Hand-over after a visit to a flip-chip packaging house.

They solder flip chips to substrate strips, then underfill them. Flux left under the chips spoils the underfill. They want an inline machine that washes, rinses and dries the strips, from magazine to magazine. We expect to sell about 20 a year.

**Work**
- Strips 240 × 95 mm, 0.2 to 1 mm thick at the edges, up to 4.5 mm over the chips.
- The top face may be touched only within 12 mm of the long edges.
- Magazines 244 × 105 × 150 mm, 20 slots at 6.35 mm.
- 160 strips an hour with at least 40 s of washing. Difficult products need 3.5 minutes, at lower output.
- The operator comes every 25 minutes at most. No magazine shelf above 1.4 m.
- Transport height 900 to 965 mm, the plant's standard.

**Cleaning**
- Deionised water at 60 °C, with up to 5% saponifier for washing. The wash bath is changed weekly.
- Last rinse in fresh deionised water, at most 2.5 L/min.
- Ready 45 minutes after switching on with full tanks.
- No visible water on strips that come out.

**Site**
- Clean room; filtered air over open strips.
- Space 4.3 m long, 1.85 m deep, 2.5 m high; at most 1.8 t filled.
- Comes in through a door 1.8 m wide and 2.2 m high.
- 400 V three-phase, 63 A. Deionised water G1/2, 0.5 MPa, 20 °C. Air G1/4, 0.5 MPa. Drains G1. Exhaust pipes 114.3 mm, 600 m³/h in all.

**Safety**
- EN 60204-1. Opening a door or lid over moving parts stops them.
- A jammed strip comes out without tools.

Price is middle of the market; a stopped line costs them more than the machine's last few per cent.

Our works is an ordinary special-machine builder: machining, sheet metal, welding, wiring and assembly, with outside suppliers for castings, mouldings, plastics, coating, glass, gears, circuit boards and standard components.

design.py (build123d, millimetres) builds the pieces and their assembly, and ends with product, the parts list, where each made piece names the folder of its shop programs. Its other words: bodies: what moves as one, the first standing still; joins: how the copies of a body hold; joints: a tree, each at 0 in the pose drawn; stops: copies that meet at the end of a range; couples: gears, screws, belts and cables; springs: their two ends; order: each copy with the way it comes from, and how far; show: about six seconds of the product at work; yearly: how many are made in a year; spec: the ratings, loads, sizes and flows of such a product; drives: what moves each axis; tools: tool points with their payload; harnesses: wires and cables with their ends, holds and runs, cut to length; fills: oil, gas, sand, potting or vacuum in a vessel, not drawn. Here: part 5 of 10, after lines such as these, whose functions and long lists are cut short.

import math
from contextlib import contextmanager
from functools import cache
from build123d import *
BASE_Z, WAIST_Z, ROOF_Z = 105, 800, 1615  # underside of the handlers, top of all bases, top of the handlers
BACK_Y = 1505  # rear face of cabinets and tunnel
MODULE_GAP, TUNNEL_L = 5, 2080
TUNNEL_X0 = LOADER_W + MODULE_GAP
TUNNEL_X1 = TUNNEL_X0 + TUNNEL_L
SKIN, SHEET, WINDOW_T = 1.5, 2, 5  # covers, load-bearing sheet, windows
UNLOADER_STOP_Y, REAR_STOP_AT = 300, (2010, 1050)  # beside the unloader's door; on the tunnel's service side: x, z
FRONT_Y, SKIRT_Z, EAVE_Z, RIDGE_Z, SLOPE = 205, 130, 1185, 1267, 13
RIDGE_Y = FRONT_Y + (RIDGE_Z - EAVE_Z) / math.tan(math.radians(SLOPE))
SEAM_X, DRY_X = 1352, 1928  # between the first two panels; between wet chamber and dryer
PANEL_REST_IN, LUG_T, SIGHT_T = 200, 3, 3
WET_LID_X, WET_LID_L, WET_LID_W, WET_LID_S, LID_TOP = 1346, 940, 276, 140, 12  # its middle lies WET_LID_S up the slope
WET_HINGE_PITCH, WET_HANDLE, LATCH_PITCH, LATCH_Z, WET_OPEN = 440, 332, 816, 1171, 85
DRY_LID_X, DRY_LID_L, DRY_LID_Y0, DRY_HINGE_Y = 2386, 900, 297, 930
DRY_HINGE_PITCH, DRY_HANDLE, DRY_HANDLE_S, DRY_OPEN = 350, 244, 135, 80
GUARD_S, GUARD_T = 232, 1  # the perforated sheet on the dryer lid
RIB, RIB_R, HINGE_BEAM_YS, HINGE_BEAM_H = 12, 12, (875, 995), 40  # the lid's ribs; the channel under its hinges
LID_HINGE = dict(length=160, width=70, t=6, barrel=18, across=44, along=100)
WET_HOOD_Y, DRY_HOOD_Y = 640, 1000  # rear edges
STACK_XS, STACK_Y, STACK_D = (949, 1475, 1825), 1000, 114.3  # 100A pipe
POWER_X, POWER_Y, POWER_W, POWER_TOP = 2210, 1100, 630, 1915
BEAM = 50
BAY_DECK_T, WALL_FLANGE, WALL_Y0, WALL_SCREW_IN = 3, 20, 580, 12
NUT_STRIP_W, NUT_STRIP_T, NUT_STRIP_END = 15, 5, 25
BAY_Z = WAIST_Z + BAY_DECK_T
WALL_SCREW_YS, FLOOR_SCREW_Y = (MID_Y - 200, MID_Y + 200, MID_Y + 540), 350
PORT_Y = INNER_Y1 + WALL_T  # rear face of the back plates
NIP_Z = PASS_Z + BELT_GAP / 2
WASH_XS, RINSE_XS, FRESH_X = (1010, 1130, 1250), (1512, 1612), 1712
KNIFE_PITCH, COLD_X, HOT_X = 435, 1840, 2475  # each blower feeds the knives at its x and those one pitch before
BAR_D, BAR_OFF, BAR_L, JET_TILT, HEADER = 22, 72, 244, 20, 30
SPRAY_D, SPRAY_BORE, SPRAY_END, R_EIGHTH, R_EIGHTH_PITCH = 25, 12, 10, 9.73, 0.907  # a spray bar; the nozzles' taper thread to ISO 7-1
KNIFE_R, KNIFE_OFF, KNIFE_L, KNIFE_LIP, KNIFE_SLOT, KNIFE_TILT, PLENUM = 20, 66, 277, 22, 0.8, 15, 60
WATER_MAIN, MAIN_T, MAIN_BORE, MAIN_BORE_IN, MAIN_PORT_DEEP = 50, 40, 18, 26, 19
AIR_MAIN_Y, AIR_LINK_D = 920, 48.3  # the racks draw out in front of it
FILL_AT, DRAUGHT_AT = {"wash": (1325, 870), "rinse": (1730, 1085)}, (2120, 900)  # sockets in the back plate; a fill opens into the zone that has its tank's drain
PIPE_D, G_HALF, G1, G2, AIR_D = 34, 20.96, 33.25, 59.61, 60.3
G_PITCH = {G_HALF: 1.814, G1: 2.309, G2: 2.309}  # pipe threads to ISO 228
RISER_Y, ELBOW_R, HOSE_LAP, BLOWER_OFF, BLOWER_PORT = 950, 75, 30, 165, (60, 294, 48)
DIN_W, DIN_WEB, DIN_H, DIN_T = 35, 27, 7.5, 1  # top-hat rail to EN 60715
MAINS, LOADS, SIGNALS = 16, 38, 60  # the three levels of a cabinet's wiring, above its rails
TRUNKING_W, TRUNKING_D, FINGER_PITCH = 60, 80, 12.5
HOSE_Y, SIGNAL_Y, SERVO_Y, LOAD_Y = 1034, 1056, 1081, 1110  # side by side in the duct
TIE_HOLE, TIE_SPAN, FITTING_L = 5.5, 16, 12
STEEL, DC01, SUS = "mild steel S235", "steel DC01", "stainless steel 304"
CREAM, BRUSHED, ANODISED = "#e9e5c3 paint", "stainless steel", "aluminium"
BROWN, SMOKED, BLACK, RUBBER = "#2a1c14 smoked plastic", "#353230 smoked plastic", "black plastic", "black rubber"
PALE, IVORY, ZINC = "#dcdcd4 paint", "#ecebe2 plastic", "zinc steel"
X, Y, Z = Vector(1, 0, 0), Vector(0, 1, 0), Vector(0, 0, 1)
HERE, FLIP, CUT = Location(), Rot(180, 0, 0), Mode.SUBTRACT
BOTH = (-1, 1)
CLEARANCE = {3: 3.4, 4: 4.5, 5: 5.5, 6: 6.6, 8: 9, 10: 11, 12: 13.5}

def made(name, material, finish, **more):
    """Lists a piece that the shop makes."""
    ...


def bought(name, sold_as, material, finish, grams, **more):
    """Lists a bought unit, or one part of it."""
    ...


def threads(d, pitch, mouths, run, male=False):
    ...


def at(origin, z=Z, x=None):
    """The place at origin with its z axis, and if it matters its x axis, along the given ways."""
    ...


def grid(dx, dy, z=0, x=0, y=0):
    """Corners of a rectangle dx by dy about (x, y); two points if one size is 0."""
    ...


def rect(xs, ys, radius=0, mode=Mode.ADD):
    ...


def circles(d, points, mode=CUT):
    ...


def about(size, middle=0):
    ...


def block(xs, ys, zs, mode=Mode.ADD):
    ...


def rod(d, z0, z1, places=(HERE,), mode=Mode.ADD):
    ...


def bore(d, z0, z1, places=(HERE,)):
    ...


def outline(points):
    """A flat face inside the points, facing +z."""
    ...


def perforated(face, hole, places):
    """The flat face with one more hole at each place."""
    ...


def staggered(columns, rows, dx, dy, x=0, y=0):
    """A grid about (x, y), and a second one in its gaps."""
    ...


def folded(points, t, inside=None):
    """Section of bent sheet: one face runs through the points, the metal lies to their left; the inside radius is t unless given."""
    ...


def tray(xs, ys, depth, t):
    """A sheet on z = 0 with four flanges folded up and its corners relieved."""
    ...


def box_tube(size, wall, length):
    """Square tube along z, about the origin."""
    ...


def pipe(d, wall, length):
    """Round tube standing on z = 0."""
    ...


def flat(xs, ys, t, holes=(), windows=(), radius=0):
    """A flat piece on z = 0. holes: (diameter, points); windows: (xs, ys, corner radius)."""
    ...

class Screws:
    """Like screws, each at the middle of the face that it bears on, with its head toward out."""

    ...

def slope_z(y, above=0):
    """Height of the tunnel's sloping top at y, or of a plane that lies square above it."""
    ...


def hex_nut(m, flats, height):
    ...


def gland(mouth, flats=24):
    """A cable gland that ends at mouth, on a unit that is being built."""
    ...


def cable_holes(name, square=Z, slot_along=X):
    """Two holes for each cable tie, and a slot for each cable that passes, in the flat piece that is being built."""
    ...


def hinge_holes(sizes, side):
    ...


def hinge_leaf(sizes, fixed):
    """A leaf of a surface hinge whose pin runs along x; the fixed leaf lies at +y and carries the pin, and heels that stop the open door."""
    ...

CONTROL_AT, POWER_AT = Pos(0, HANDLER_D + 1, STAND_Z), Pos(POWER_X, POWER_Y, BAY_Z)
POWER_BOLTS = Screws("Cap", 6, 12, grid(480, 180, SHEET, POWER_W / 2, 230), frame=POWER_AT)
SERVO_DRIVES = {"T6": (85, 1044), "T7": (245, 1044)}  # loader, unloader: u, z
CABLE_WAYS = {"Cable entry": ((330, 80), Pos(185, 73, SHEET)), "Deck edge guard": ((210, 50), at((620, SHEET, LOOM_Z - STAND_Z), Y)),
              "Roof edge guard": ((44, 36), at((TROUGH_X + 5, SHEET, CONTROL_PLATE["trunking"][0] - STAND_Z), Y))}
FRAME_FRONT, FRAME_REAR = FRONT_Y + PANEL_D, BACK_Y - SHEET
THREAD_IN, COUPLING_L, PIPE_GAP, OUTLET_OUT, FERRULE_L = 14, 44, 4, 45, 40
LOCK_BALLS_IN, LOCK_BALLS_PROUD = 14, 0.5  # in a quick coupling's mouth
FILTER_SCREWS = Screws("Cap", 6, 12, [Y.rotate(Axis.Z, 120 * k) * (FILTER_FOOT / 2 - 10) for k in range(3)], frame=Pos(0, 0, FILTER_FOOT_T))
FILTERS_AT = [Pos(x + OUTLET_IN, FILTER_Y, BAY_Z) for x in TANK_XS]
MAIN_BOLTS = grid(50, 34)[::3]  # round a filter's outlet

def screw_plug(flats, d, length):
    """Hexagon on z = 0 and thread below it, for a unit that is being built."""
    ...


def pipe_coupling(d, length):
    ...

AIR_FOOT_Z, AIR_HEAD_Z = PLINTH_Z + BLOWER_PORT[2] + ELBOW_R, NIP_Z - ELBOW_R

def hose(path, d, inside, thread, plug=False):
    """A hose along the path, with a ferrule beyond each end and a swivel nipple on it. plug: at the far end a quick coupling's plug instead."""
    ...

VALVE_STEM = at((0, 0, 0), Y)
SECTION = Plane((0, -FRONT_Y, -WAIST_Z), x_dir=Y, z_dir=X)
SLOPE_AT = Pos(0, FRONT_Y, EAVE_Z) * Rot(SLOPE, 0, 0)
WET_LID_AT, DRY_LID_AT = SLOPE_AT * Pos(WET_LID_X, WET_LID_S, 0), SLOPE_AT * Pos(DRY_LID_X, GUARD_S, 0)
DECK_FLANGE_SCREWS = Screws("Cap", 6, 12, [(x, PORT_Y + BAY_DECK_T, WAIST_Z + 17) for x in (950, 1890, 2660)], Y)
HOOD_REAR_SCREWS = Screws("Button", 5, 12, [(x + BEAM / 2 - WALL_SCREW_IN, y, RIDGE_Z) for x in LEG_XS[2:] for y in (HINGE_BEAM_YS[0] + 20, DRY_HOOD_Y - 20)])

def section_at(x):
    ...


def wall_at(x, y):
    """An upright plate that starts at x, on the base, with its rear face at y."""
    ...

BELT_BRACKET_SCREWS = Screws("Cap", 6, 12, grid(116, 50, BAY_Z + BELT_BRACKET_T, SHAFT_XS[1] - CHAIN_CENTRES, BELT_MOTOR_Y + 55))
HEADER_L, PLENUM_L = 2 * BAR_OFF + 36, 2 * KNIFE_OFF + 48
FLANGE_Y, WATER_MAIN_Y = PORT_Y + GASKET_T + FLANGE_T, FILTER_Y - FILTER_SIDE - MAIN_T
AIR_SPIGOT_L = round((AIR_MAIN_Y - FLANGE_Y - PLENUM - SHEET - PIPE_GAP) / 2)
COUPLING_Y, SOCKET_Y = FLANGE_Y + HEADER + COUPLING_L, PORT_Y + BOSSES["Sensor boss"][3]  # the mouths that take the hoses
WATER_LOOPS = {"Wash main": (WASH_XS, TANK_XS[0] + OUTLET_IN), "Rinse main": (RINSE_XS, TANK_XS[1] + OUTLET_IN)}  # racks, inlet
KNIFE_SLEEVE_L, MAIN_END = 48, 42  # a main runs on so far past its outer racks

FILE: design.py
@bought("Rack screw", "star-knob screw M6 x 12 on a shank 12 x 60, stainless, with sealing washer", SUS, BRUSHED, 85, threads=threads(6, 1, [(0, 0, 0)], (0, 0, -12), male=True))
def make_rack_screw():
    """Its knob stands clear of the header, at the edge of the bay's hatch."""
    with BuildPart() as screw:
        rod(6, -12, 0)
        rod(12, 0, 60)
        with BuildSketch(Plane.XY.offset(60)):
            Circle(12.5)
            with PolarLocations(14, 5):
                Circle(4.5, mode=CUT)
        extrude(amount=14)
    return screw.part


FLAT_JET = "flat jet nozzle R 1/8 taper, 110 degrees, {} L/min at 0.5 MPa, stainless 316"
NOZZLE_IN, NOZZLE_PROUD = 5.5, 2
NOZZLE_THREAD = threads(R_EIGHTH, R_EIGHTH_PITCH, [(0, 0, NOZZLE_PROUD)], (0, 0, -NOZZLE_PROUD - NOZZLE_IN), male=True)


def flat_jet(orifice):
    """It seals in its taper on PTFE tape, with the hexagon clear of the bar, and is turned on until its slot lies along the bar."""
    with BuildPart() as nozzle:
        with Locations((0, 0, NOZZLE_PROUD)):
            add(hex_nut(orifice, 13, 6))
        rod(R_EIGHTH, -NOZZLE_IN, 13)
        bore(5, -NOZZLE_IN, 9)
        bore(orifice, 9, 13)
        block(about(orifice + 0.2), about(10), (11, 13), CUT)
    return nozzle.part


@bought("Nozzle", FLAT_JET.format(3.3), SUS, BRUSHED, 12, threads=NOZZLE_THREAD)
def make_nozzle():
    return flat_jet(1.6)


@bought("Fresh nozzle", FLAT_JET.format(0.5), SUS, BRUSHED, 12, threads=NOZZLE_THREAD)
def make_fresh_nozzle():
    return flat_jet(0.65)


@bought("Rack coupling", "quick coupling socket G1/2 male for plug 22, ball lock with sliding sleeve, 1 MPa, stainless, EPDM", SUS, BRUSHED, 130, threads=threads(G_HALF, G_PITCH[G_HALF], [(0, 0, 0)], (0, 0, -10), male=True))
def make_rack_coupling():
    with BuildPart() as coupling:
        add(pipe_coupling(BAR_D, COUPLING_L))
        rod(G_HALF, -10, 0)
        rod(BAR_D, 0, COUPLING_L / 2)
        bore(15, -10, COUPLING_L)
        with Locations((0, 0, COUPLING_L - LOCK_BALLS_IN - 1.5)):
            add(pipe(BAR_D + 2, 1 + LOCK_BALLS_PROUD, 3))  # its ring of balls
    return coupling.part


def main_ports(name):
    """Along a main from its inlet: its open end, and the racks' hoses."""
    racks, inlet = WATER_LOOPS[name]
    return racks[0] - inlet - MAIN_END, [x - inlet for x in racks]


def main_threads(name):
    end, xs = main_ports(name)
    return threads(G_HALF, G_PITCH[G_HALF], [(x, 0, 0) for x in xs], Y * (THREAD_IN + 2)) + threads(G_HALF, G_PITCH[G_HALF], [(end, MAIN_BORE_IN, 0)], X * (THREAD_IN + 2))


MAIN_SCREWS = Screws("Cap", 6, 50, [(x, 0, z) for x, z, _ in MAIN_BOLTS], -Y)


def water_main(name):
    """A drilled bar on the filter's outlet; the pressure sensor closes its long bore. Origin on its front, in line with the inlet."""
    end, xs = main_ports(name)
    mouth, ports = at((end, MAIN_BORE_IN, 0), X), [at((x, 0, 0), Y) for x in xs]
    with BuildPart() as main:
        block((end, xs[-1] + MAIN_END), (0, MAIN_T), about(WATER_MAIN))
        bore(MAIN_BORE, 0, xs[-1] - end + MAIN_BORE, [mouth])
        bore(G_HALF, 0, MAIN_PORT_DEEP, [mouth, *ports])
        bore(SPRAY_BORE, 0, MAIN_BORE_IN, ports)
        bore(MAIN_BORE - 1, MAIN_BORE_IN, MAIN_T, [at((0, 0, 0), Y)])
        MAIN_SCREWS.clear()
    return main.part


@made("Wash main", SUS, BRUSHED, threads=main_threads("Wash main"))
def make_wash_main():
    return water_main("Wash main")


@made("Rinse main", SUS, BRUSHED, threads=main_threads("Rinse main"))
def make_rinse_main():
    return water_main("Rinse main")


HALF_NIPPLE, SENSOR_L, INLINE_L = threads(G_HALF, G_PITCH[G_HALF], [(0, 0, 0)], Z * -THREAD_IN, male=True), 60, 80
INLINE_THREADS = HALF_NIPPLE + threads(G_HALF, G_PITCH[G_HALF], [(0, 0, INLINE_L)], Z * -16)
FLOW_LEAD, DOSER_PORT = at((0, -42, INLINE_L / 2), -Y), at((0, 50, INLINE_L / 2), Y)


@bought("Pressure sensor", "pressure transmitter 0 to 1 MPa, G1/2, stainless, 100 C, 24 V, 4-20 mA", SUS, BRUSHED, 110, threads=HALF_NIPPLE)
def make_pressure_sensor():
    with BuildPart() as sensor:
        screw_plug(27, G_HALF, THREAD_IN)
        rod(22, 12, SENSOR_L)
    return sensor.part


@bought("Draught switch", "diaphragm underpressure switch 20 to 200 Pa, G1/2, stainless, 120 C, 24 V", SUS, BRUSHED, 190, threads=HALF_NIPPLE)
def make_draught_switch():
    with BuildPart() as switch:
        screw_plug(27, G_HALF, THREAD_IN)
        rod(58, 12, 45)
        rod(15, 45, SENSOR_L)
    return switch.part


def inline_body(mouth, d):
    """A body that is screwed into a valve's outlet, with a branch of that diameter which ends at mouth."""
    with BuildPart() as body:
        screw_plug(32, G_HALF, THREAD_IN)
        rod(30, 12, INLINE_L)
        rod(d, -abs(mouth.position.Y), -FITTING_L, [mouth])
        rod(12, -FITTING_L, 0, [mouth])
        bore(12, -THREAD_IN, INLINE_L)
        bore(G_HALF, INLINE_L - 16, INLINE_L)
    return body.part


@bought("Flow sensor", "in-line flow sensor 0.5 to 10 L/min, G1/2, stainless, 24 V, 4-20 mA", SUS, BRUSHED, 280, threads=INLINE_THREADS)
def make_flow_sensor():
    return inline_body(FLOW_LEAD, 26)


@bought("Doser", "venturi chemical injector G1/2, 12 L/min, 0 to 10% by its needle, with check valve and fitting for hose 6, stainless", SUS, BRUSHED, 300, threads=INLINE_THREADS)
def make_doser():
    with BuildPart() as doser:
        add(inline_body(DOSER_PORT, 20))
        bore(6, -FITTING_L, 0, [DOSER_PORT])
    return doser.part


@bought("Dosing inlet", "screw-in bulkhead union M12 x 1 for hose 6, stainless", SUS, BRUSHED, 30, threads=threads(12, 1, [(0, 0, 0)], Z * -20, male=True))
def make_dosing_inlet():
    """Takes the suction hose from the works' drum of saponifier."""
    with BuildPart() as union:
        screw_plug(17, 12, 20)
        bore(6, -20, 12)
    return union.part


WATER_VALVE = "block of three 2/2 solenoid valves G1/2 on one inlet with check valve, stainless, EPDM, seats 12, shut at rest, 0.7 MPa, 24 V 10 W each"
WATER_VALVE_L, WATER_VALVE_LIFT, WATER_VALVE_PITCH = 84, 4, 60
WATER_STATIONS = {name: Pos(-k * WATER_VALVE_PITCH, 0) for k, name in enumerate(("fresh water", "wash fill", "rinse fill"))}
WATER_VALVE_GLAND = at((-2 * WATER_VALVE_PITCH - 36, 25, 0), -Y)
WATER_VALVE_AT = at((FRESH_X, BACK_Y + 10 - WATER_VALVE_L / 2, NIP_Z + BAR_OFF), Y, -X)
VALVE_OUT_Y, VALVE_BACK = BACK_Y + 10 - WATER_VALVE_L, FRAME_REAR - LUG_T - WATER_VALVE_AT.position.Y
VALVE_HOLES = grid(WATER_VALVE_PITCH, 0, VALVE_BACK, -WATER_VALVE_PITCH, 18)
WATER_VALVE_SCREWS = Screws("Cap", 6, 12, VALVE_HOLES, frame=WATER_VALVE_AT * Pos(0, 0, LUG_T))
DOSING_AT = (FRESH_X + WATER_VALVE_PITCH, 1130)
RACK_HOSE, HOSE_D, HOSE_BORE, HOSE_SAG = "braided PTFE hose DN13 x {}, 1.6 MPa, 200 C, stainless ends: nipple G1/2 and quick coupling plug 22", 19, 13, 22
FILL_PIPE, FILL_R, FILL_CROSS_Y = "pliable corrugated stainless pipe DN13 x {}, 1 MPa, with swivel nipples G1/2", 50, 1030


def rack_hose(y):
    """From a port at y to a rack; it bends aside once it is unplugged."""
    length = y - COUPLING_Y
    return hose(Edge.make_spline([Z * FERRULE_L, Vector(0, -HOSE_SAG, length / 2), Z * (length - FERRULE_L)], [Z, Z]), HOSE_D, HOSE_BORE, G_HALF, plug=True)


@bought("Feed hose", RACK_HOSE.format(525), SUS, BRUSHED, 330, threads=HALF_NIPPLE)
def make_feed_hose():
    return rack_hose(WATER_MAIN_Y)


@bought("Fresh water hose", RACK_HOSE.format(715), SUS, BRUSHED, 400, threads=HALF_NIPPLE)
def make_fresh_water_hose():
    return rack_hose(VALVE_OUT_Y - INLINE_L)


# Where each fill pipe meets its valve or the doser, from its socket in the back plate
FILL_ENDS = {stage: Vector(FRESH_X + k * WATER_VALVE_PITCH - FILL_AT[stage][0], VALVE_OUT_Y - lead - SOCKET_Y, NIP_Z + BAR_OFF - FILL_AT[stage][1]) for stage, k, lead in (("wash", 1, INLINE_L), ("rinse", 2, 0))}


def fill_threads(stage):
    return [t for mouth, side in zip(((0, 0, 0), FILL_ENDS[stage]), BOTH) for t in threads(G_HALF, G_PITCH[G_HALF], [mouth], Y * side * THREAD_IN, male=True)]


def fill_pipe(stage):
    """Its water falls freely onto the chamber's floor, and runs down to that zone's tank."""
    end, y = FILL_ENDS[stage], FILL_CROSS_Y - SOCKET_Y
    across = [(end.X, y, end.Z / 2)] if stage == "wash" else []  # under the racks' hoses
    with BuildLine() as path:
        FilletPolyline(Y * FERRULE_L, Y * y, *across, end - Y * 2 * FERRULE_L, end - Y * FERRULE_L, radius=FILL_R)
    return hose(path.wire(), HOSE_D, HOSE_BORE, G_HALF)


@bought("Wash fill pipe", FILL_PIPE.format(1200), SUS, BRUSHED, 380, threads=fill_threads("wash"))
def make_wash_fill_pipe():
    return fill_pipe("wash")


@bought("Rinse fill pipe", FILL_PIPE.format(880), SUS, BRUSHED, 315, threads=fill_threads("rinse"))
def make_rinse_fill_pipe():
    return fill_pipe("rinse")


VALVE_OUTLETS = [station * at((0, 0, -WATER_VALVE_L / 2)) for station in WATER_STATIONS.values()]


@bought("Water valve", WATER_VALVE, SUS, BRUSHED, 2300, threads=threads(G_HALF, G_PITCH[G_HALF], [(0, 0, WATER_VALVE_L / 2)], Z * -16)
        + threads(G_HALF, G_PITCH[G_HALF], [outlet.position for outlet in VALVE_OUTLETS], Z * 16) + threads(6, 1, VALVE_HOLES, Z * -10))
def make_water_valve():
    """Deionised water comes in at +z, runs along a gallery, rises through a seat and leaves at -z."""
    half, stations, last = WATER_VALVE_L / 2, list(WATER_STATIONS.values()), -2 * WATER_VALVE_PITCH
    stems = [station * VALVE_STEM for station in stations]
    with BuildPart() as body:
        block((last - 25, 25), (-15, 28), (-24, VALVE_BACK))
        rod(30, 0, half)
        rod(30, -half, 0, stations)
        rod(38, 28, 72, stems)  # coils
        block((last - 46, 0), (38, 66), about(28))  # their common plug
        gland(WATER_VALVE_GLAND, 15)
        bore(G_HALF, half - 16, half)
        bore(G_HALF, 0, 16, VALVE_OUTLETS)
        bore(12, 0, half, [(0, -2)])
        bore(12, last, 0, [at((0, -2, 0), X)])
        bore(12.5, -9, 8, stems)
        bore(28, 8, 20, stems)
        with Locations(*stations):
            block(about(12), (0, 16), (-21, -10), CUT)
        bore(14, -half, -10, stations)
        bore(10.1, 20, 50 + WATER_VALVE_LIFT, stems)
        bore(6, -10, 0, VALVE_HOLES)
    return body.part


@bought("Water valve plunger", WATER_VALVE, SUS, BRUSHED, 30)
def make_water_valve_plunger():
    with BuildPart() as plunger:
        rod(17, 8, 12, [VALVE_STEM])
        rod(10, 12, 50, [VALVE_STEM])
    return plunger.part


def knife_outline(radius):
    """A round back whose two lips run together toward -y; they end where the slot has its width."""
    lip, inner = math.radians(KNIFE_LIP), KNIFE_R - SKIN
    run = (inner * math.cos(lip) - KNIFE_SLOT / 2) / math.sin(lip)
    x, y = radius * math.cos(lip), -radius * math.sin(lip)
    tip = (x - run * math.sin(lip), y - run * math.cos(lip))
    with BuildSketch() as section:
        with BuildLine():
            ThreePointArc((x, y), (0, radius), (-x, y))
            Polyline((-x, y), (-tip[0], tip[1]), tip, (x, y))
        make_face()
    return section.sketch, tip


@made("Air knife", SUS, BRUSHED)
def make_air_knife():
    (outer, a), (inner, b) = knife_outline(KNIFE_R), knife_outline(KNIFE_R - SKIN)
    with BuildPart() as knife:
        with BuildSketch():
            add(outer)
            add(inner, mode=CUT)
            add(outline([a, b, (-b[0], b[1]), (-a[0], a[1])]), mode=CUT)
        extrude(amount=KNIFE_L)
    return knife.part


@made("Knife cap", SUS, BRUSHED)
def make_knife_cap():
    with BuildPart() as cap:
        extrude(knife_outline(KNIFE_R)[0], amount=SHEET, dir=Z)
    return cap.part


@made("Knife plenum", SUS, BRUSHED)
def make_knife_plenum():
    """A short length of rectangular tube that stands on the flange."""
    return flat(about(PLENUM), about(PLENUM_L), PLENUM, windows=[(about(PLENUM - 2 * SHEET), about(PLENUM_L - 2 * SHEET), SHEET / 2)], radius=1.5 * SHEET)


@made("Plenum cover", SUS, BRUSHED)
def make_plenum_cover():
    return flat(about(PLENUM), about(PLENUM_L), SHEET, [(AIR_LINK_D - 4, [(0, 0)])], radius=1.5 * SHEET)


@made("Plenum cap", SUS, BRUSHED)
def make_plenum_cap():
    return flat(about(PLENUM), about(PLENUM), SHEET, radius=3)


@made("Air spigot", SUS, BRUSHED)
def make_air_spigot():
    return pipe(AIR_LINK_D, 2, AIR_SPIGOT_L)


@bought("Knife sleeve", "silicone hose sleeve 48 x 48, 200 C, with a band clamp at each end", "silicone", "#2c4c9c rubber", 70)
def make_knife_sleeve():
    return pipe(AIR_LINK_D + 10, 5, KNIFE_SLEEVE_L)


@made("Air main", SUS, BRUSHED)
def make_air_main():
    with BuildPart() as main:
        add(box_tube(PLENUM, SHEET, KNIFE_PITCH + 2 * MAIN_END))
        bore(AIR_LINK_D - 4, 0, PLENUM, [at((0, 0, z), -X) for z in about(KNIFE_PITCH)])
        bore(50, 0, PLENUM, [at((0, 0, KNIFE_PITCH / 2), -Y)])
    return main.part


@made("Air inlet stub", SUS, BRUSHED)
def make_air_inlet_stub():
    return pipe(AIR_D, 3.5, NIP_Z - PLENUM / 2 - AIR_HEAD_Z)


# ================================================================ service bay behind the chambers
BAY_H = RIDGE_Z - SHEET - BAY_Z
# A wall: x of its face, the way of its flanges, its ends in y
BAY_WALLS = {"Bay entry wall": (TUNNEL_X0, 1, WALL_Y0, FRAME_REAR), "Bay bulkhead": (DRY_X + BEAM / 2, -1, 860, FRAME_REAR - LUG_T), "Bay exit wall": (TUNNEL_X1, -1, WALL_Y0, POWER_Y - 2)}
FLANGE_XS = [x + side * WALL_SCREW_IN for x, side, _, _ in BAY_WALLS.values()]
WALL_SCREWS = Screws("Cap", 6, 12, [(x, y, BAY_Z + SHEET) for x, (_, _, y0, y1) in zip(FLANGE_XS, BAY_WALLS.values()) for y in WALL_SCREW_YS if y0 < y < y1])
DECK_EARTH_SCREW = Screws("Cap", 6, 12, [(POWER_X - 150, LOAD_Y, WAIST_Z)], -Z)
BAY_SEAM_X, BAY_LAP, BAY_SCREW_ZS = 1670, 30, (880, 1190)  # the rear cover laps the inlet panel
ROOF_LUG_AT = Pos(1740, WET_HOOD_Y + 14, RIDGE_Z - SHEET)
BAY_ROOF_SCREWS = Screws("Button", 5, 12, [(x, y, RIDGE_Z) for x, ys in zip(FLANGE_XS, ((1060, 1450), (1060, 1450), (1060,))) for y in ys])
BAY_HATCH_SCREWS = Screws("Button", 5, 12, [(FLANGE_XS[0], 700, RIDGE_Z), ROOF_LUG_AT.position + Z * SHEET])
BAY_COVER_SCREWS = Screws("Button", 5, 12, [(x, FRAME_REAR + SKIN, z) for x in (FLANGE_XS[0], BAY_SEAM_X) for z in BAY_SCREW_ZS], Y)
BAY_SKIN_SCREWS = (BAY_ROOF_SCREWS, BAY_HATCH_SCREWS, BAY_COVER_SCREWS, HOOD_REAR_SCREWS)
INLET_PANEL_AT = wall_at(BAY_SEAM_X, FRAME_REAR)
BAY_ROOF_AT, BAY_COVER_AT = Pos(TUNNEL_X0, WET_HOOD_Y, RIDGE_Z - SHEET), wall_at(TUNNEL_X0, FRAME_REAR + SKIN)


@made("Bay deck", STEEL, CREAM)
def make_bay_deck():
    place, ((length, width), seat) = section_at(TUNNEL_X0), CABLE_WAYS["Cable entry"]
    x, y, _ = (POWER_AT * seat).position
    with BuildPart() as part:
        with BuildSketch(SECTION):
            add(folded([(PORT_Y, WAIST_Z + 27), (PORT_Y, WAIST_Z), (FRAME_REAR, WAIST_Z)], BAY_DECK_T))
        extrude(amount=TUNNEL_L)
        with BuildSketch(Plane((-TUNNEL_X0, -FRONT_Y, 0))):
            circles(70, [seat.position for seat in FILTERS_AT], Mode.ADD)
            circles(AIR_D + 2, [(x, RISER_Y) for x in (COLD_X, HOT_X)], Mode.ADD)
            rect(about(length + 8, x), about(width + 8, y), 14)  # under the power cabinet
            rect((1250, 1440), (1240, 1400), 20)  # hand hole
        extrude(amount=BAY_DECK_T, mode=CUT)
        cable_holes("Bay deck", slot_along=Y)
        for screws in (DECK_FLANGE_SCREWS, WALL_SCREWS):
            screws.clear(place)
        for screws in (POWER_BOLTS, BELT_BRACKET_SCREWS, DECK_EARTH_SCREW):
            screws.tap(place)
        for seat in FILTERS_AT:
            FILTER_SCREWS.tap(seat.inverse() * place)
    return part.part


def bay_wall_at(name):
    x, side, y0, y1 = BAY_WALLS[name]
    return at((x, (y0 + y1) / 2, BAY_Z), X * side, Y * side)


def bay_wall(name):
    place, (_, _, y0, y1) = bay_wall_at(name), BAY_WALLS[name]
    with BuildPart() as wall:
        add(tray(about(y1 - y0), (0, BAY_H), WALL_FLANGE, SHEET))
        WALL_SCREWS.clear(place)
        cable_holes(name)
        for screws in BAY_SKIN_SCREWS:
            screws.clear(place)
    return wall.part


def nut_strip(wall):
    """Welded inside a wall's top flange and, where that has a cover, its rear flange; it has the threads for the screws."""
    place, (_, side, y0, y1) = bay_wall_at(wall), BAY_WALLS[wall]
    holes = [seat.position for screws in BAY_SKIN_SCREWS for seat in screws.seen_from(place) if 0 < seat.position.Z < WALL_FLANGE]
    rear, top = min(max(side * p.X for p in holes) + NUT_STRIP_END, (y1 - y0) / 2 - SHEET), BAY_H - SHEET
    line = [(rear, top), (min(side * p.X for p in holes) - NUT_STRIP_END, top)]
    if y1 == FRAME_REAR:
        line.insert(0, (rear, min(p.Y for p in holes) - NUT_STRIP_END))
    with BuildPart() as strip:
        with BuildSketch(Plane.XY.offset(WALL_SCREW_IN)):
            add(folded([(side * x, y) for x, y in line][::side], NUT_STRIP_T))
        extrude(amount=NUT_STRIP_W / 2, both=True)
        for screws in BAY_SKIN_SCREWS:
            screws.tap(place)
    return strip.part


@made("Entry nut strip", STEEL, CREAM)
def make_entry_nut_strip():
    return nut_strip("Bay entry wall")


@made("Bulkhead nut strip", STEEL, CREAM)
def make_bulkhead_nut_strip():
    return nut_strip("Bay bulkhead")


@made("Exit nut strip", STEEL, CREAM)
def make_exit_nut_strip():
    return nut_strip("Bay exit wall")


@made("Bay entry wall", DC01, CREAM)
def make_bay_entry_wall():
    return bay_wall("Bay entry wall")


@made("Bay bulkhead", DC01, CREAM)
def make_bay_bulkhead():
    return bay_wall("Bay bulkhead")


@made("Bay exit wall", DC01, CREAM)
def make_bay_exit_wall():
    return bay_wall("Bay exit wall")


def roof_sheet(corners, screws):
    """The bay's roof is parted along the stacks' middles."""
    with BuildPart() as part:
        with BuildSketch(Plane((-TUNNEL_X0, -WET_HOOD_Y, 0))):
            add(outline(corners))
            circles(STACK_D + 6, [(x, STACK_Y) for x in STACK_XS])
        extrude(amount=SHEET)
        screws.clear(BAY_ROOF_AT)
    return part.part


@made("Bay roof", DC01, CREAM)
def make_bay_roof():
    corners = [(TUNNEL_X0, STACK_Y + 1), (TUNNEL_X1, STACK_Y + 1), (TUNNEL_X1, POWER_Y - 1), (POWER_X - 1, POWER_Y - 1), (POWER_X - 1, BACK_Y), (TUNNEL_X0, BACK_Y)]
    return roof_sheet(corners, BAY_ROOF_SCREWS)


@made("Bay hatch", DC01, CREAM)
def make_bay_hatch():
    """Comes off with the stacks in place, over the racks' couplings and hand screws; the racks lift out through it."""
    return roof_sheet([(TUNNEL_X0, WET_HOOD_Y + 1), (DRY_X, WET_HOOD_Y + 1), (DRY_X, STACK_Y), (TUNNEL_X0, STACK_Y)], BAY_HATCH_SCREWS)


@made("Hatch lug", SUS, BRUSHED)
def make_hatch_lug():
    return flat(about(80), (-36, 14), -NUT_STRIP_T, [(5, [(0, 0)])], radius=3)


@made("Inlet panel", STEEL, CREAM)
def make_inlet_panel():
    """Stays on with the water inlet and the rear stop while the cover beside it is off."""
    holes = [(d, [(x - BAY_SEAM_X, z - WAIST_Z)]) for d, x, z in ((34, FRESH_X, NIP_Z + BAR_OFF), (12, *DOSING_AT), (22.3, *REAR_STOP_AT))]
    with BuildPart() as panel:
        add(flat((-BAY_LAP / 2, POWER_X - 1 - BAY_SEAM_X), (BAY_DECK_T, BAY_DECK_T + BAY_H), LUG_T, holes))
        BAY_COVER_SCREWS.tap(INLET_PANEL_AT)
        WATER_VALVE_SCREWS.clear(INLET_PANEL_AT)
    return panel.part


@made("Bay rear cover", DC01, CREAM)
def make_bay_rear_cover():
    with BuildPart() as cover:
        add(flat((0, BAY_SEAM_X + BAY_LAP / 2 - TUNNEL_X0), (1, BAY_H + BAY_DECK_T), SKIN))
        BAY_COVER_SCREWS.clear(BAY_COVER_AT)
    return cover.part


# ================================================================ lids
LID_T, LID_SEAL_T, PANE_T, PANE_GASKET_T, PANE_R = 5, 7, 6.6, 1.7, 5
LID_FOAM, PANE_FOAM, DRY_FOAM = 9.5, 2.5, 5  # soft EPDM foam (4 kPa) as cut, squeezed by 26, 32 and 30%
WINDOW, PANE, PANE_ROOM, PANE_RING = ((WET_LID_L - less, WET_LID_W - less) for less in (82, 68, 64, 42))
PANE_DEEP = PANE_T + 2 * PANE_GASKET_T
PANE_LEDGE_Z = LID_SEAL_T - PANE_DEEP - SHEET
PANE_POINTS = [(x, y) for x in (-405, -135, 135, 405) for y in about((PANE_ROOM[1] + PANE_RING[1]) / 2)]
HANDLE_D, HANDLE_H, HANDLE_R, KEEPER_W = 12, 54, 24, 12
HINGE_BAR_Y, HINGE_BAR_W = LID_HINGE["across"] / 2, 30
WET_HINGE_AT = [WET_LID_AT * Pos(x, WET_LID_W / 2 + 4, LID_TOP) for x in about(WET_HINGE_PITCH)]
DRY_SEAL_T, GUARD_W, HOOD_RISER, LID_RISER = 3.5, 266, 20, 15
DRY_PLATE_TOP = DRY_SEAL_T + SKIN
DRY_HINGE_AT = [Pos(x, DRY_HINGE_Y, RIDGE_Z + HOOD_RISER) for x in about(DRY_HINGE_PITCH, DRY_LID_X)]
DRY_HANDLE_AT = SLOPE_AT * Pos(DRY_LID_X, DRY_HANDLE_S, DRY_PLATE_TOP + RIB + GUARD_T)
DRY_HANDLE_SCREWS = Screws("Cap", 5, 25, grid(DRY_HANDLE, 0, -GUARD_T - RIB - SKIN), -Z, DRY_HANDLE_AT)
RIB_XS, RIB_YS = (*about(DRY_LID_L - 20), *about(DRY_HANDLE)), (DRY_LID_Y0 + 8, DRY_HINGE_Y - HINGE_BAR_Y - HINGE_BAR_W / 2)
WET_HINGE_UNIT = "torque hinge 160 x 70, 9 N m, stop at 85 degrees, black"
# The dryer lid's weight turns it with 39 N m: the two hinges hold 46, and the hand lifts 76 N.
DRY_HINGE_UNIT = "lift-assist torque hinge 160 x 70, 23 N m (13 by friction, 10 by its spring), stop at 80 degrees, black"


def leaf_screws(place, side):
    return Screws("Button", 5, 12, hinge_holes(LID_HINGE, side), frame=place)


@made("Wet lid frame", SUS, "polished stainless steel")
def make_wet_lid_frame():
    with BuildPart() as frame:
        add(flat(about(WET_LID_L), about(WET_LID_W), LID_T, [(5, PANE_POINTS)], [(about(WINDOW[0]), about(WINDOW[1]), 8)], radius=5))
        for place in WET_HINGE_AT:
            leaf_screws(place, -1).tap(WET_LID_AT * Pos(0, 0, LID_SEAL_T))
    return frame.part


def pane_rim(t, outside=PANE, inside=WINDOW, holes=()):
    return flat(*map(about, outside), t, holes, [(*map(about, inside), PANE_R)], radius=PANE_R)


@made("Pane spacer", SUS, BRUSHED)
def make_pane_spacer():
    return pane_rim(PANE_DEEP, PANE_RING, PANE_ROOM, [(CLEARANCE[5], PANE_POINTS)])  # takes the screws' force past the glass


@made("Pane ledge", SUS, BRUSHED)
def make_pane_ledge():
    return pane_rim(SHEET, PANE_RING, WINDOW, [(CLEARANCE[5], PANE_POINTS)])  # welded under the spacer, it carries the pane all round


@made("Pane gasket", "foam", RUBBER)
def make_pane_gasket():
    return pane_rim(PANE_FOAM)  # self-adhesive, on frame and ledge


@bought("Lid pane", "laminated safety glass 872 x 208 x 6.6: two toughened plies of 3 to EN 12150 on a hot-water interlayer, edges polished", "glass", "clear", 2950)
def make_lid_pane():
    return flat(*map(about, PANE), PANE_T, radius=PANE_R)  # 500 N in its middle give 31 MPa with the plies unbonded; it breaks at 120, and then stays shut


@made("Wet lid seal", "foam", "light grey rubber")
def make_wet_lid_seal():
    return flat(about(WET_LID_L - 8), about(WET_LID_W - 8), LID_FOAM, windows=[(about(WET_LID_L - 32), about(WET_LID_W - 32), 5)], radius=5)


@made("Wet lid handle", SUS, "polished stainless steel")
def make_wet_lid_handle():
    with BuildPart() as handle:
        with BuildLine() as path:
            FilletPolyline((-WET_HANDLE / 2, 0, 0), (-WET_HANDLE / 2, 0, HANDLE_H), (WET_HANDLE / 2, 0, HANDLE_H), (WET_HANDLE / 2, 0, 0), radius=HANDLE_R)
        with BuildSketch(), Locations((-WET_HANDLE / 2, 0)):
            Circle(HANDLE_D / 2)
        sweep(path=path.line)
    return handle.part


def hinge_bar(height, pitch, length=None):
    """Under the leaves of two hinges that lie pitch apart."""
    holes = [hole for x in about(pitch) for hole in grid(LID_HINGE["along"], 0, x=x)]
    return flat(about(length or LID_HINGE["length"] + pitch), about(HINGE_BAR_W), -height, [(5, holes)])


@made("Hinge bar", SUS, BRUSHED)
def make_hinge_bar():
    return hinge_bar(LID_TOP, WET_HINGE_PITCH)


@bought("Wet hinge fixed leaf", WET_HINGE_UNIT, "zinc die-cast", "black paint", 260)
def make_wet_hinge_fixed_leaf():
    return hinge_leaf(dict(LID_HINGE, stop=WET_OPEN), fixed=True)


@bought("Wet hinge moving leaf", WET_HINGE_UNIT, "zinc die-cast", "black paint", 230)
def make_wet_hinge_moving_leaf():
    return hinge_leaf(LID_HINGE, fixed=False)


@bought("Dryer hinge fixed leaf", DRY_HINGE_UNIT, "zinc die-cast", "black paint", 280)
def make_dryer_hinge_fixed_leaf():
    return hinge_leaf(dict(LID_HINGE, stop=DRY_OPEN), fixed=True)


@bought("Dryer hinge moving leaf", DRY_HINGE_UNIT, "zinc die-cast", "black paint", 240)
def make_dryer_hinge_moving_leaf():
    return hinge_leaf(LID_HINGE, fixed=False)


# The latch is drawn shut: its back lies on z = 0, the bail reaches toward +x.
LATCH = "weld-on toggle latch 90 x 30, wire bail, stainless, 1000 N"
LATCH_PIVOT, BAIL_PIVOT, BAIL_REACH, BAIL_WIRE = at((0, 0, 10), Y), at((-8, 0, 7.4), Y), 31.25, 3.5


@bought("Latch base", LATCH, SUS, "chrome", 16)
def make_latch_base():
    with BuildPart() as base:
        add(flat((-51, 6), about(17.6), 1.5))
        for side in BOTH:
            block((-4, 6), (side * 7.3, side * 8.8), (0, 10))
            rod(12, side * 7.3, side * 8.8, [LATCH_PIVOT])
        rod(4, -11, 11, [LATCH_PIVOT])
    return base.part


@bought("Latch lever", LATCH, SUS, "chrome", 22)
def make_latch_lever():
    with BuildPart() as lever:
        with BuildSketch(Plane.XZ):
            circles(16, [(0, 10)], Mode.ADD)
            add(outline([(0, 18), (-48, 18), (-57, 21), (-57, 19.5), (-48, 16.5), (-41, 15), (-11, 4), (0, 2)]))
        extrude(amount=10.5, both=True)
        block((-48, 10), about(18), (0, 16.5), CUT)
        block((0, 10), about(18), (0, 20), CUT)
        block((-36, -24), about(5), (16, 18), CUT)  # slot for a padlock's eye
        bore(4, 16, 18, [(-14, 0)])
        bore(4.1, -11, 11, [LATCH_PIVOT])
        bore(BAIL_WIRE + 0.1, -11, 11, [BAIL_PIVOT])
    return lever.part


@bought("Latch bail", LATCH, SUS, "chrome", 9)
def make_latch_bail():
    with BuildPart() as bail:
        with BuildLine() as path:
            FilletPolyline(*[(x, y, 7.4) for x, y in ((-10.5, -13.25), (BAIL_REACH, -13.25), (BAIL_REACH, 13.25), (-10.5, 13.25))], radius=4.5)
        with BuildSketch(Plane((-10.5, -13.25, 7.4), x_dir=Y, z_dir=X)):
            Circle(BAIL_WIRE / 2)
        sweep(path=path.line)
        for side in BOTH:
            rod(BAIL_WIRE - 0.05, side * 9, side * 13.25, [BAIL_PIVOT])
    return bail.part


@made("Latch keeper", SUS, "polished stainless steel")
def make_latch_keeper():
    """Origin on the tunnel's front edge; the bail lies in its notch."""
    seat = LATCH_Z + BAIL_REACH - BAIL_WIRE / 2 - EAVE_Z
    under = [(y, slope_z(FRONT_Y + y, LID_TOP) - EAVE_Z) for y in (-13, 17)]
    with BuildPart() as keeper:
        with BuildSketch(Plane.YZ) as side:
            add(outline(under + [(17, seat + 4.5), (-4, seat + 4.5), (-5, seat), (-9.5, seat), (-10.5, seat + 0.8), (-13, seat + 0.5)]))
            fillet(side.vertices().filter_by(lambda v: abs(v.Y - seat) < 0.01), 2.3)
        extrude(amount=KEEPER_W / 2, both=True)
    return keeper.part


def lid_line(front, rear, above=0):
    """The dryer lid's top face from front to rear, or a line so far above it, as y and z from the hood's ridge."""
    top = DRY_PLATE_TOP + above
    return [(front - RIDGE_Y - above * math.sin(math.radians(SLOPE)), slope_z(front, DRY_PLATE_TOP) - RIDGE_Z + above * math.cos(math.radians(SLOPE))),
            (-top * math.tan(math.radians(SLOPE / 2)), top), (rear - RIDGE_Y, top)]


@made("Dryer lid", SUS, BRUSHED)
def make_dryer_lid():
    with BuildPart() as lid:
        with BuildSketch(Plane.YZ):
            add(folded(lid_line(DRY_LID_Y0, DRY_HINGE_Y - 4)[::-1], SKIN, RIB_R))
        extrude(amount=DRY_LID_L / 2, both=True)
        DRY_HANDLE_SCREWS.clear(Pos(DRY_LID_X, RIDGE_Y, RIDGE_Z))
    return lid.part


@made("Dryer lid seal", "foam", RUBBER)
def make_dryer_lid_seal():
    return flat(about(DRY_LID_L - 38), about(GUARD_W - 22), DRY_FOAM, windows=[(about(DRY_LID_L - 50), about(GUARD_W - 34), 5)], radius=5)


@made("Dryer lid rest", "silicone", RUBBER)
def make_dryer_lid_rest():
    return flat(about(DRY_LID_L - 10), (-GUARD_W / 2, 9 - GUARD_W / 2), DRY_SEAL_T, radius=2)  # the lid's front edge lands on it, which sets the seals' squeeze


@made("Lid rib", SUS, BRUSHED)
def make_lid_rib():
    """Four run from the lid's front edge to its hinge bar, and carry the heat guard; the handle is screwed through the inner two."""
    with BuildPart() as rib:
        with BuildSketch(Plane.YZ):
            add(folded(lid_line(*RIB_YS), RIB, RIB_R))
        extrude(amount=RIB / 2, both=True)
        DRY_HANDLE_SCREWS.clear(Pos(DRY_LID_X + DRY_HANDLE / 2, RIDGE_Y, RIDGE_Z))
    return rib.part


@made("Heat guard", SUS, "polished stainless steel")
def make_heat_guard():
    with BuildPart() as guard:
        with BuildSketch(mode=Mode.PRIVATE) as blank:
            RectangleRounded(DRY_LID_L, GUARD_W, 4)
            circles(5.5, grid(DRY_HANDLE, 0, y=DRY_HANDLE_S - GUARD_S))
        extrude(perforated(blank.face(), Wire.make_circle(5), staggered(44, 7, 20, 32, y=20)), amount=GUARD_T, dir=Z)
    return guard.part

@bought("Dryer lid handle", "bow handle 244 x 10 with rosettes, stainless, M5", SUS, "chrome", 210, threads=threads(5, 0.8, grid(DRY_HANDLE, 0), (0, 0, 12)))
def make_dryer_lid_handle():
    with BuildPart() as handle:
        with BuildLine() as path:
            FilletPolyline((-DRY_HANDLE / 2, 0, 0), (-DRY_HANDLE / 2, 0, 48), (DRY_HANDLE / 2, 0, 48), (DRY_HANDLE / 2, 0, 0), radius=28)
        with BuildSketch(), Locations((-DRY_HANDLE / 2, 0)):
            Circle(5)
        sweep(path=path.line)
        rod(24, 0, 5, grid(DRY_HANDLE, 0))
        bore(5, 0, 12, grid(DRY_HANDLE, 0))
    return handle.part


@made("Hood hinge riser", STEEL, CREAM)
def make_hood_hinge_riser():
    return hinge_bar(HOOD_RISER, DRY_HINGE_PITCH)


@made("Lid hinge riser", SUS, BRUSHED)
def make_lid_hinge_riser():
    return hinge_bar(LID_RISER, DRY_HINGE_PITCH, 2 * max(RIB_XS) + RIB)


# ================================================================ cabinet devices; origin on the rail's face, x along it, y up
TOP, BOTTOM = 1, -1
HOUSING, LIGHT_GREY, DARK_GREY = "pc-abs v0", "#d4d6d4 plastic", "#44484c plastic"
DIN_RAILS = {"Power rail": 468, "Control rail": 586, "Station rail": 270}
TRUNKING = {"Power trunking": (476, TRUNKING_W), "Signal riser": (970, 30), "Load riser": (970, TRUNKING_W), "Control trunking": (586, TRUNKING_W), "Link riser": (390, TRUNKING_W)}


class Terminal:
    """A row of screw terminals, or a socket, in a device's top or bottom."""

    def __init__(self, side, x, level, poles=0, pitch=4, row=X, by="ferrule"):
        self.side, self.x, self.level, self.poles, self.pitch, self.row, self.by = side, x, level, poles, pitch, row, by

    def mouth(self, height):
        return at((self.x, self.side * height / 2, self.level), Y * self.side, self.row)


def slices(side, pitch, **poles):
    """A strip of signal terminals for each cable, side by side."""
    return {label: Terminal(side, (k - (len(poles) - 1) / 2) * pitch, SIGNALS, count, row=Z) for k, (label, count) in enumerate(poles.items())}


def pole_terminals(count):
    return dict(top=Terminal(TOP, 0, MAINS, count, 18), bottom=Terminal(BOTTOM, 0, MAINS, count, 18))


INVERTER = ((72, 170, 120), dict(line=Terminal(TOP, -12, MAINS, 3, 8), earth=Terminal(TOP, 22, MAINS, 1, 8), bus=Terminal(TOP, 0, SIGNALS, 2), motor=Terminal(BOTTOM, -24, LOADS, 4, 5.5)))
# A device: width, height and depth to its shoulders; its terminals
DEVICES = {
    "Leakage breaker": ((71.5, 85, 44), pole_terminals(4)),
    "Branch breaker": ((53.5, 85, 44), pole_terminals(3)),
    "Control breaker": ((17.5, 85, 44), pole_terminals(1)),
    "Contactor": ((55, 114, 75), dict(pole_terminals(3), coil=Terminal(BOTTOM, 0, SIGNALS, 4, 7))),
    "Power terminals": ((200, 64, 48), dict(
        earth=Terminal(TOP, -85, MAINS, 1, 12), control=Terminal(TOP, -50, MAINS, 1, 6), neutral=Terminal(BOTTOM, -80, MAINS, 1, 12), link=Terminal(BOTTOM, -50, LOADS, 5, 6),
        fan=Terminal(BOTTOM, -14, LOADS, 3, 6), bonding=Terminal(BOTTOM, 26, LOADS, 7, 7), drives=Terminal(BOTTOM, 70, MAINS, 8, 6),
        shell=Terminal(TOP, 80, LOADS, 1, 12), door=Terminal(TOP, 20, LOADS, 1, 7))),
    "Heater relay": ((54, 110, 72), dict(line=Terminal(BOTTOM, 0, MAINS, 3, 12), control=Terminal(BOTTOM, 0, SIGNALS, 2), load=Terminal(TOP, 0, LOADS, 4, 10))),
    "Belt driver": ((48, 130, 90), dict(line=Terminal(TOP, 0, MAINS, 3, 7), control=Terminal(TOP, 0, SIGNALS, 4), motor=Terminal(BOTTOM, 0, LOADS, 9, 4))),
    "Process station": ((114, 100, 74), dict(
        slices(BOTTOM, 6, supply=2, wash_probe=3, rinse_probe=3, air_probe=2, wash_level=2, wash_full=2, rinse_level=2, resistivity=3, leak=3,
               wash_pressure=3, rinse_pressure=3, flow=3, draught=2, valve=4),
        net=Terminal(BOTTOM, -48, SIGNALS, row=Z, by="RJ45"), fan=Terminal(TOP, -30, SIGNALS, 2), belt=Terminal(TOP, -12, SIGNALS, 4),
        heaters=Terminal(TOP, 17, SIGNALS, 6), bus=Terminal(TOP, 42, SIGNALS, 2))),
    "Inverter": INVERTER,
    "Control terminals": ((84, 64, 48), dict(
        link=Terminal(BOTTOM, -20, MAINS, 5, 6), drives=Terminal(BOTTOM, 18, MAINS, 6, 6), fan=Terminal(TOP, -20, MAINS, 3, 6), supply=Terminal(TOP, 18, MAINS, 3, 6),
        shell=Terminal(BOTTOM, -38, LOADS, 1, 7), door=Terminal(TOP, -38, LOADS, 1, 7))),
    "Power supply": ((62, 124, 118), dict(line=Terminal(TOP, -12, MAINS, 3, 8), out=Terminal(TOP, 8, LOADS, 2, 8))),
    "Fuse module": ((62, 100, 74), dict(
        feed=Terminal(TOP, -16, LOADS, 2, 8), logic=Terminal(TOP, 14, LOADS, 4), panel=Terminal(TOP, 0, SIGNALS, 4),
        drives=Terminal(BOTTOM, 0, LOADS, 4), station=Terminal(BOTTOM, 20, SIGNALS, 2))),
    "Safety controller": ((112, 100, 100), dict(
        slices(TOP, 22, panel_stop=4, loader_door=4, reset=4), supply=Terminal(TOP, -35, LOADS, 2), relays=Terminal(TOP, 35, LOADS, 2),
        **slices(BOTTOM, 12, K1=4, K2=4, window_stop=4, unloader_stop=4, rear_stop=4, unloader_door=4, wet_lid=4, dryer_lid=4, air=2),
        torque_off=Terminal(BOTTOM, 0, LOADS, 4))),
    "Controller": ((230, 100, 80), dict(
        slices(TOP, 22, start=4, halt=4, tower=5), supply=Terminal(TOP, -90, LOADS, 4), screen=Terminal(TOP, -60, SIGNALS, by="RJ45"),
        drives=Terminal(BOTTOM, -95, LOADS, by="RJ45"), station=Terminal(BOTTOM, -50, SIGNALS, by="RJ45"),
        loader=Terminal(BOTTOM, 12, SIGNALS, by="D-sub 25"), unloader=Terminal(BOTTOM, 80, SIGNALS, by="D-sub 25"))),
    "Servo drive": ((85, 168, 160), dict(
        line=Terminal(TOP, 0, MAINS, 3, 8), control=Terminal(TOP, -30, LOADS, 4), bus_in=Terminal(TOP, -2, LOADS, by="RJ45"), bus_out=Terminal(TOP, 20, LOADS, by="RJ45"),
        **{f"{axis}_{part}": Terminal(BOTTOM, x + off, LOADS, row=Z, by=by) for axis, x in (("traverse", -20), ("lift", 20))
           for part, off, by in (("motor", -10, "pluggable 5.08 6"), ("encoder", 10, "D-sub 9"))})),
}
CLAMP_MOUTH = 7  # of a terminal for 16 mm2
SOCKET_SIZES = {"RJ45": (12, 7), "D-sub 9": (19, 10), "D-sub 25": (41, 10), "pluggable 5.08 6": (31, 9)}
SERVO_DRIVE_HOLES = grid(0, 184)
SERVO_DRIVE_SCREWS = Screws("Button", 5, 8, [(u, z + y, 3) for u, z in SERVO_DRIVES.values() for _, y, _ in SERVO_DRIVE_HOLES])


def din_screws(name, place=HERE):
    return Screws("Button", 4, 8, grid(DIN_RAILS[name] - 60, 0, DIN_T), frame=place)


def din_rail(name):
    half, web = DIN_W / 2, DIN_WEB / 2
    with BuildPart() as rail:
        with BuildSketch(Plane.YZ):
            add(folded([(-half, DIN_H - DIN_T), (-web, DIN_H - DIN_T), (-web, 0), (web, 0), (web, DIN_H - DIN_T), (half, DIN_H - DIN_T)], DIN_T, 0.8))
        extrude(amount=DIN_RAILS[name] / 2, both=True)
        din_screws(name).clear()
    return rail.part


@bought("Power rail", "top-hat rail 35 x 7.5, 468 long", "zinc steel", ZINC, 165)
def make_power_rail():
    return din_rail("Power rail")


@bought("Control rail", "top-hat rail 35 x 7.5, 586 long", "zinc steel", ZINC, 205)
def make_control_rail():
    return din_rail("Control rail")


@bought("Station rail", "top-hat rail 35 x 7.5, 270 long", "zinc steel", ZINC, 95)
def make_station_rail():
    return din_rail("Station rail")


def trunking(name):
    """A slotted wiring duct along x; its fingers are broken out where wires leave."""
    length, width = TRUNKING[name]
    count = int(length // FINGER_PITCH)
    with BuildPart() as duct:
        block(about(length), about(width), (0, 2))
        for y in about(width - 2):
            gaps = [gap for place in PLACES[name] for gap in crossings(place * Pos(0, y), TRUNKING_D)]
            with BuildSketch(Plane.XZ.offset(-y)):
                rect(about(length), (0, 9))
                fingers = [(k - (count - 1) / 2) * FINGER_PITCH for k in range(count)]
                with Locations(*[(x, TRUNKING_D / 2) for x in fingers if all(abs(x - gap) > 1.5 * FINGER_PITCH for gap in gaps)]):
                    Rectangle(7, TRUNKING_D)
            extrude(amount=1, both=True)
    return duct.part


def sold_trunking(name):
    length, width = TRUNKING[name]
    return bought(name, f"self-adhesive slotted wiring duct {width} x {TRUNKING_D}, {length} long", "PVC", "#9a9ea0 plastic", round(length * (width + 90) / 350, -1))


@sold_trunking("Power trunking")
def make_power_trunking():
    return trunking("Power trunking")


@sold_trunking("Signal riser")
def make_signal_riser():
    return trunking("Signal riser")


@sold_trunking("Load riser")
def make_load_riser():
    return trunking("Load riser")


@sold_trunking("Control trunking")
def make_control_trunking():
    return trunking("Control trunking")


@sold_trunking("Link riser")
def make_link_riser():
    return trunking("Link riser")


def rail_foot(width):
    """Two catches that snap under the rail's lips, on a unit that is being built."""
    hook = [(0, 0), (3, 0), (3, -4), (0.3, -4), (-0.7, -DIN_T), (0, -DIN_T)]
    with BuildSketch(Plane.YZ) as catches:
        for side in BOTH:
            add(outline([(side * (DIN_W / 2 + y), z) for y, z in hook]))
    extrude(catches.sketch, amount=width / 2 - 1, both=True)


@contextmanager
def device(name, nose=None, on_rail=True):
    """A housing with its terminals' mouths; nose: height and depth of what stands out between the shoulders. What is drawn inside lies on its front."""
    (width, height, depth), terminals = DEVICES[name]
    block(about(width), about(height), (0, depth))
    if on_rail:
        rail_foot(width)
    if nose:
        block(about(width), about(nose[0]), (depth, nose[1]))
    for terminal in terminals.values():
        with Locations(terminal.mouth(height)), GridLocations(terminal.pitch, 0, terminal.poles or 1, 1):
            block(*map(about, SOCKET_SIZES.get(terminal.by, (min(0.5 * terminal.pitch + 1, CLAMP_MOUTH),) * 2)), (-10, 0), CUT)
    with Locations((0, 0, nose[1] if nose else depth)):
        yield width, height


def breaker(name):
    (_, height, shoulder), terminals = DEVICES[name]
    with BuildPart() as part:
        with device(name, (45, 66)) as (width, _):
            block(about(width - 4), (2, 9), (0, 9))  # toggle
        with GridLocations(18, height - 20, terminals["top"].poles, 2):  # the clamps' screws
            bore(8, shoulder - 6, shoulder)
    return part.part


@bought("Leakage breaker", "residual current circuit breaker with overcurrent trip, 4-pole, C63, 300 mA type B, 400 V", HOUSING, LIGHT_GREY, 520)
def make_leakage_breaker():
    return breaker("Leakage breaker")


@bought("Branch breaker", "miniature circuit breaker 3-pole, C16, 400 V, with screw clamp terminals", HOUSING, LIGHT_GREY, 350)
def make_branch_breaker():
    return breaker("Branch breaker")


@bought("Control breaker", "miniature circuit breaker 1-pole, C10, 230 V, with screw clamp terminals", HOUSING, LIGHT_GREY, 120)
def make_control_breaker():
    return breaker("Control breaker")


COMB_POLES = 16
COMB_FEED = at((108, 44, MAINS), Y)


@bought("Comb busbar", "insulated comb busbar 3-phase, 16 pins, 16 mm2, 80 A, with feed terminal", "copper and PVC", "#b8bcc0 plastic", 260)
def make_comb_busbar():
    """Stands on the breakers' tops."""
    with BuildPart() as comb:
        block(about(18 * COMB_POLES - 2), (0, 14), about(18, MAINS))
        block(about(52, COMB_FEED.position.X), (14, COMB_FEED.position.Y), about(26, MAINS))
        with GridLocations(18, 0, COMB_POLES, 1):
            block(about(CLAMP_MOUTH), (-9, 0), about(CLAMP_MOUTH, MAINS))  # pins, with the jaws that grip them
        with Locations(COMB_FEED), GridLocations(18, 0, 3, 1):
            block(about(CLAMP_MOUTH), about(CLAMP_MOUTH), (-10, 0), CUT)
    return comb.part


@bought("Contactor", "power contactor 3-pole, 65 A, 400 V, coil 24 V 4 W, with mirror contact", HOUSING, DARK_GREY, 900)
def make_contactor():
    with BuildPart() as part, device("Contactor", (62, 122)):
        block(about(24), about(14), (-5, 0), CUT)
        block(about(10), about(8), (-5, -1))  # armature
    return part.part


def terminal_strip(name):
    with BuildPart() as part, device(name) as (width, height):
        with GridLocations(6, 0, int(width // 6) - 2, 1):  # one block beside the other
            block(about(0.5), about(height), (-2, 0), CUT)
        with GridLocations(6, height - 22, int(width // 6) - 3, 2):
            bore(4, -4, 0)
    return part.part


@bought("Power terminals", "rail terminal strip 2.5 to 16 mm2, with earth and neutral bridges and end stops, 200 long", "pa6", "#8c9094 plastic", 480)
def make_power_terminals():
    return terminal_strip("Power terminals")


@bought("Control terminals", "rail terminal strip 2.5 mm2, with bridges and end stops, 84 long", "pa6", "#8c9094 plastic", 170)
def make_control_terminals():
    return terminal_strip("Control terminals")


@bought("Heater relay", "solid-state contactor 3-phase, 400 V 20 A, input 24 V, with heat sink", "aluminium and ABS", BLACK, 620)
def make_heater_relay():
    with BuildPart() as part, device("Heater relay", (100, 104)), GridLocations(7.5, 0, 7, 1):
        block(about(5), about(100), (-28, 0), CUT)  # fins
    return part.part


def keypad(y):
    """Display, keys and dial, on the front of a unit that is being built."""
    with Locations((0, y)):
        block(about(36), (8, 24), (-1.5, 0), CUT)
        rod(18, 0, 6, [(0, -22)])
        with GridLocations(12, 0, 3, 1):
            block(about(8), about(6), (0, 1.5))
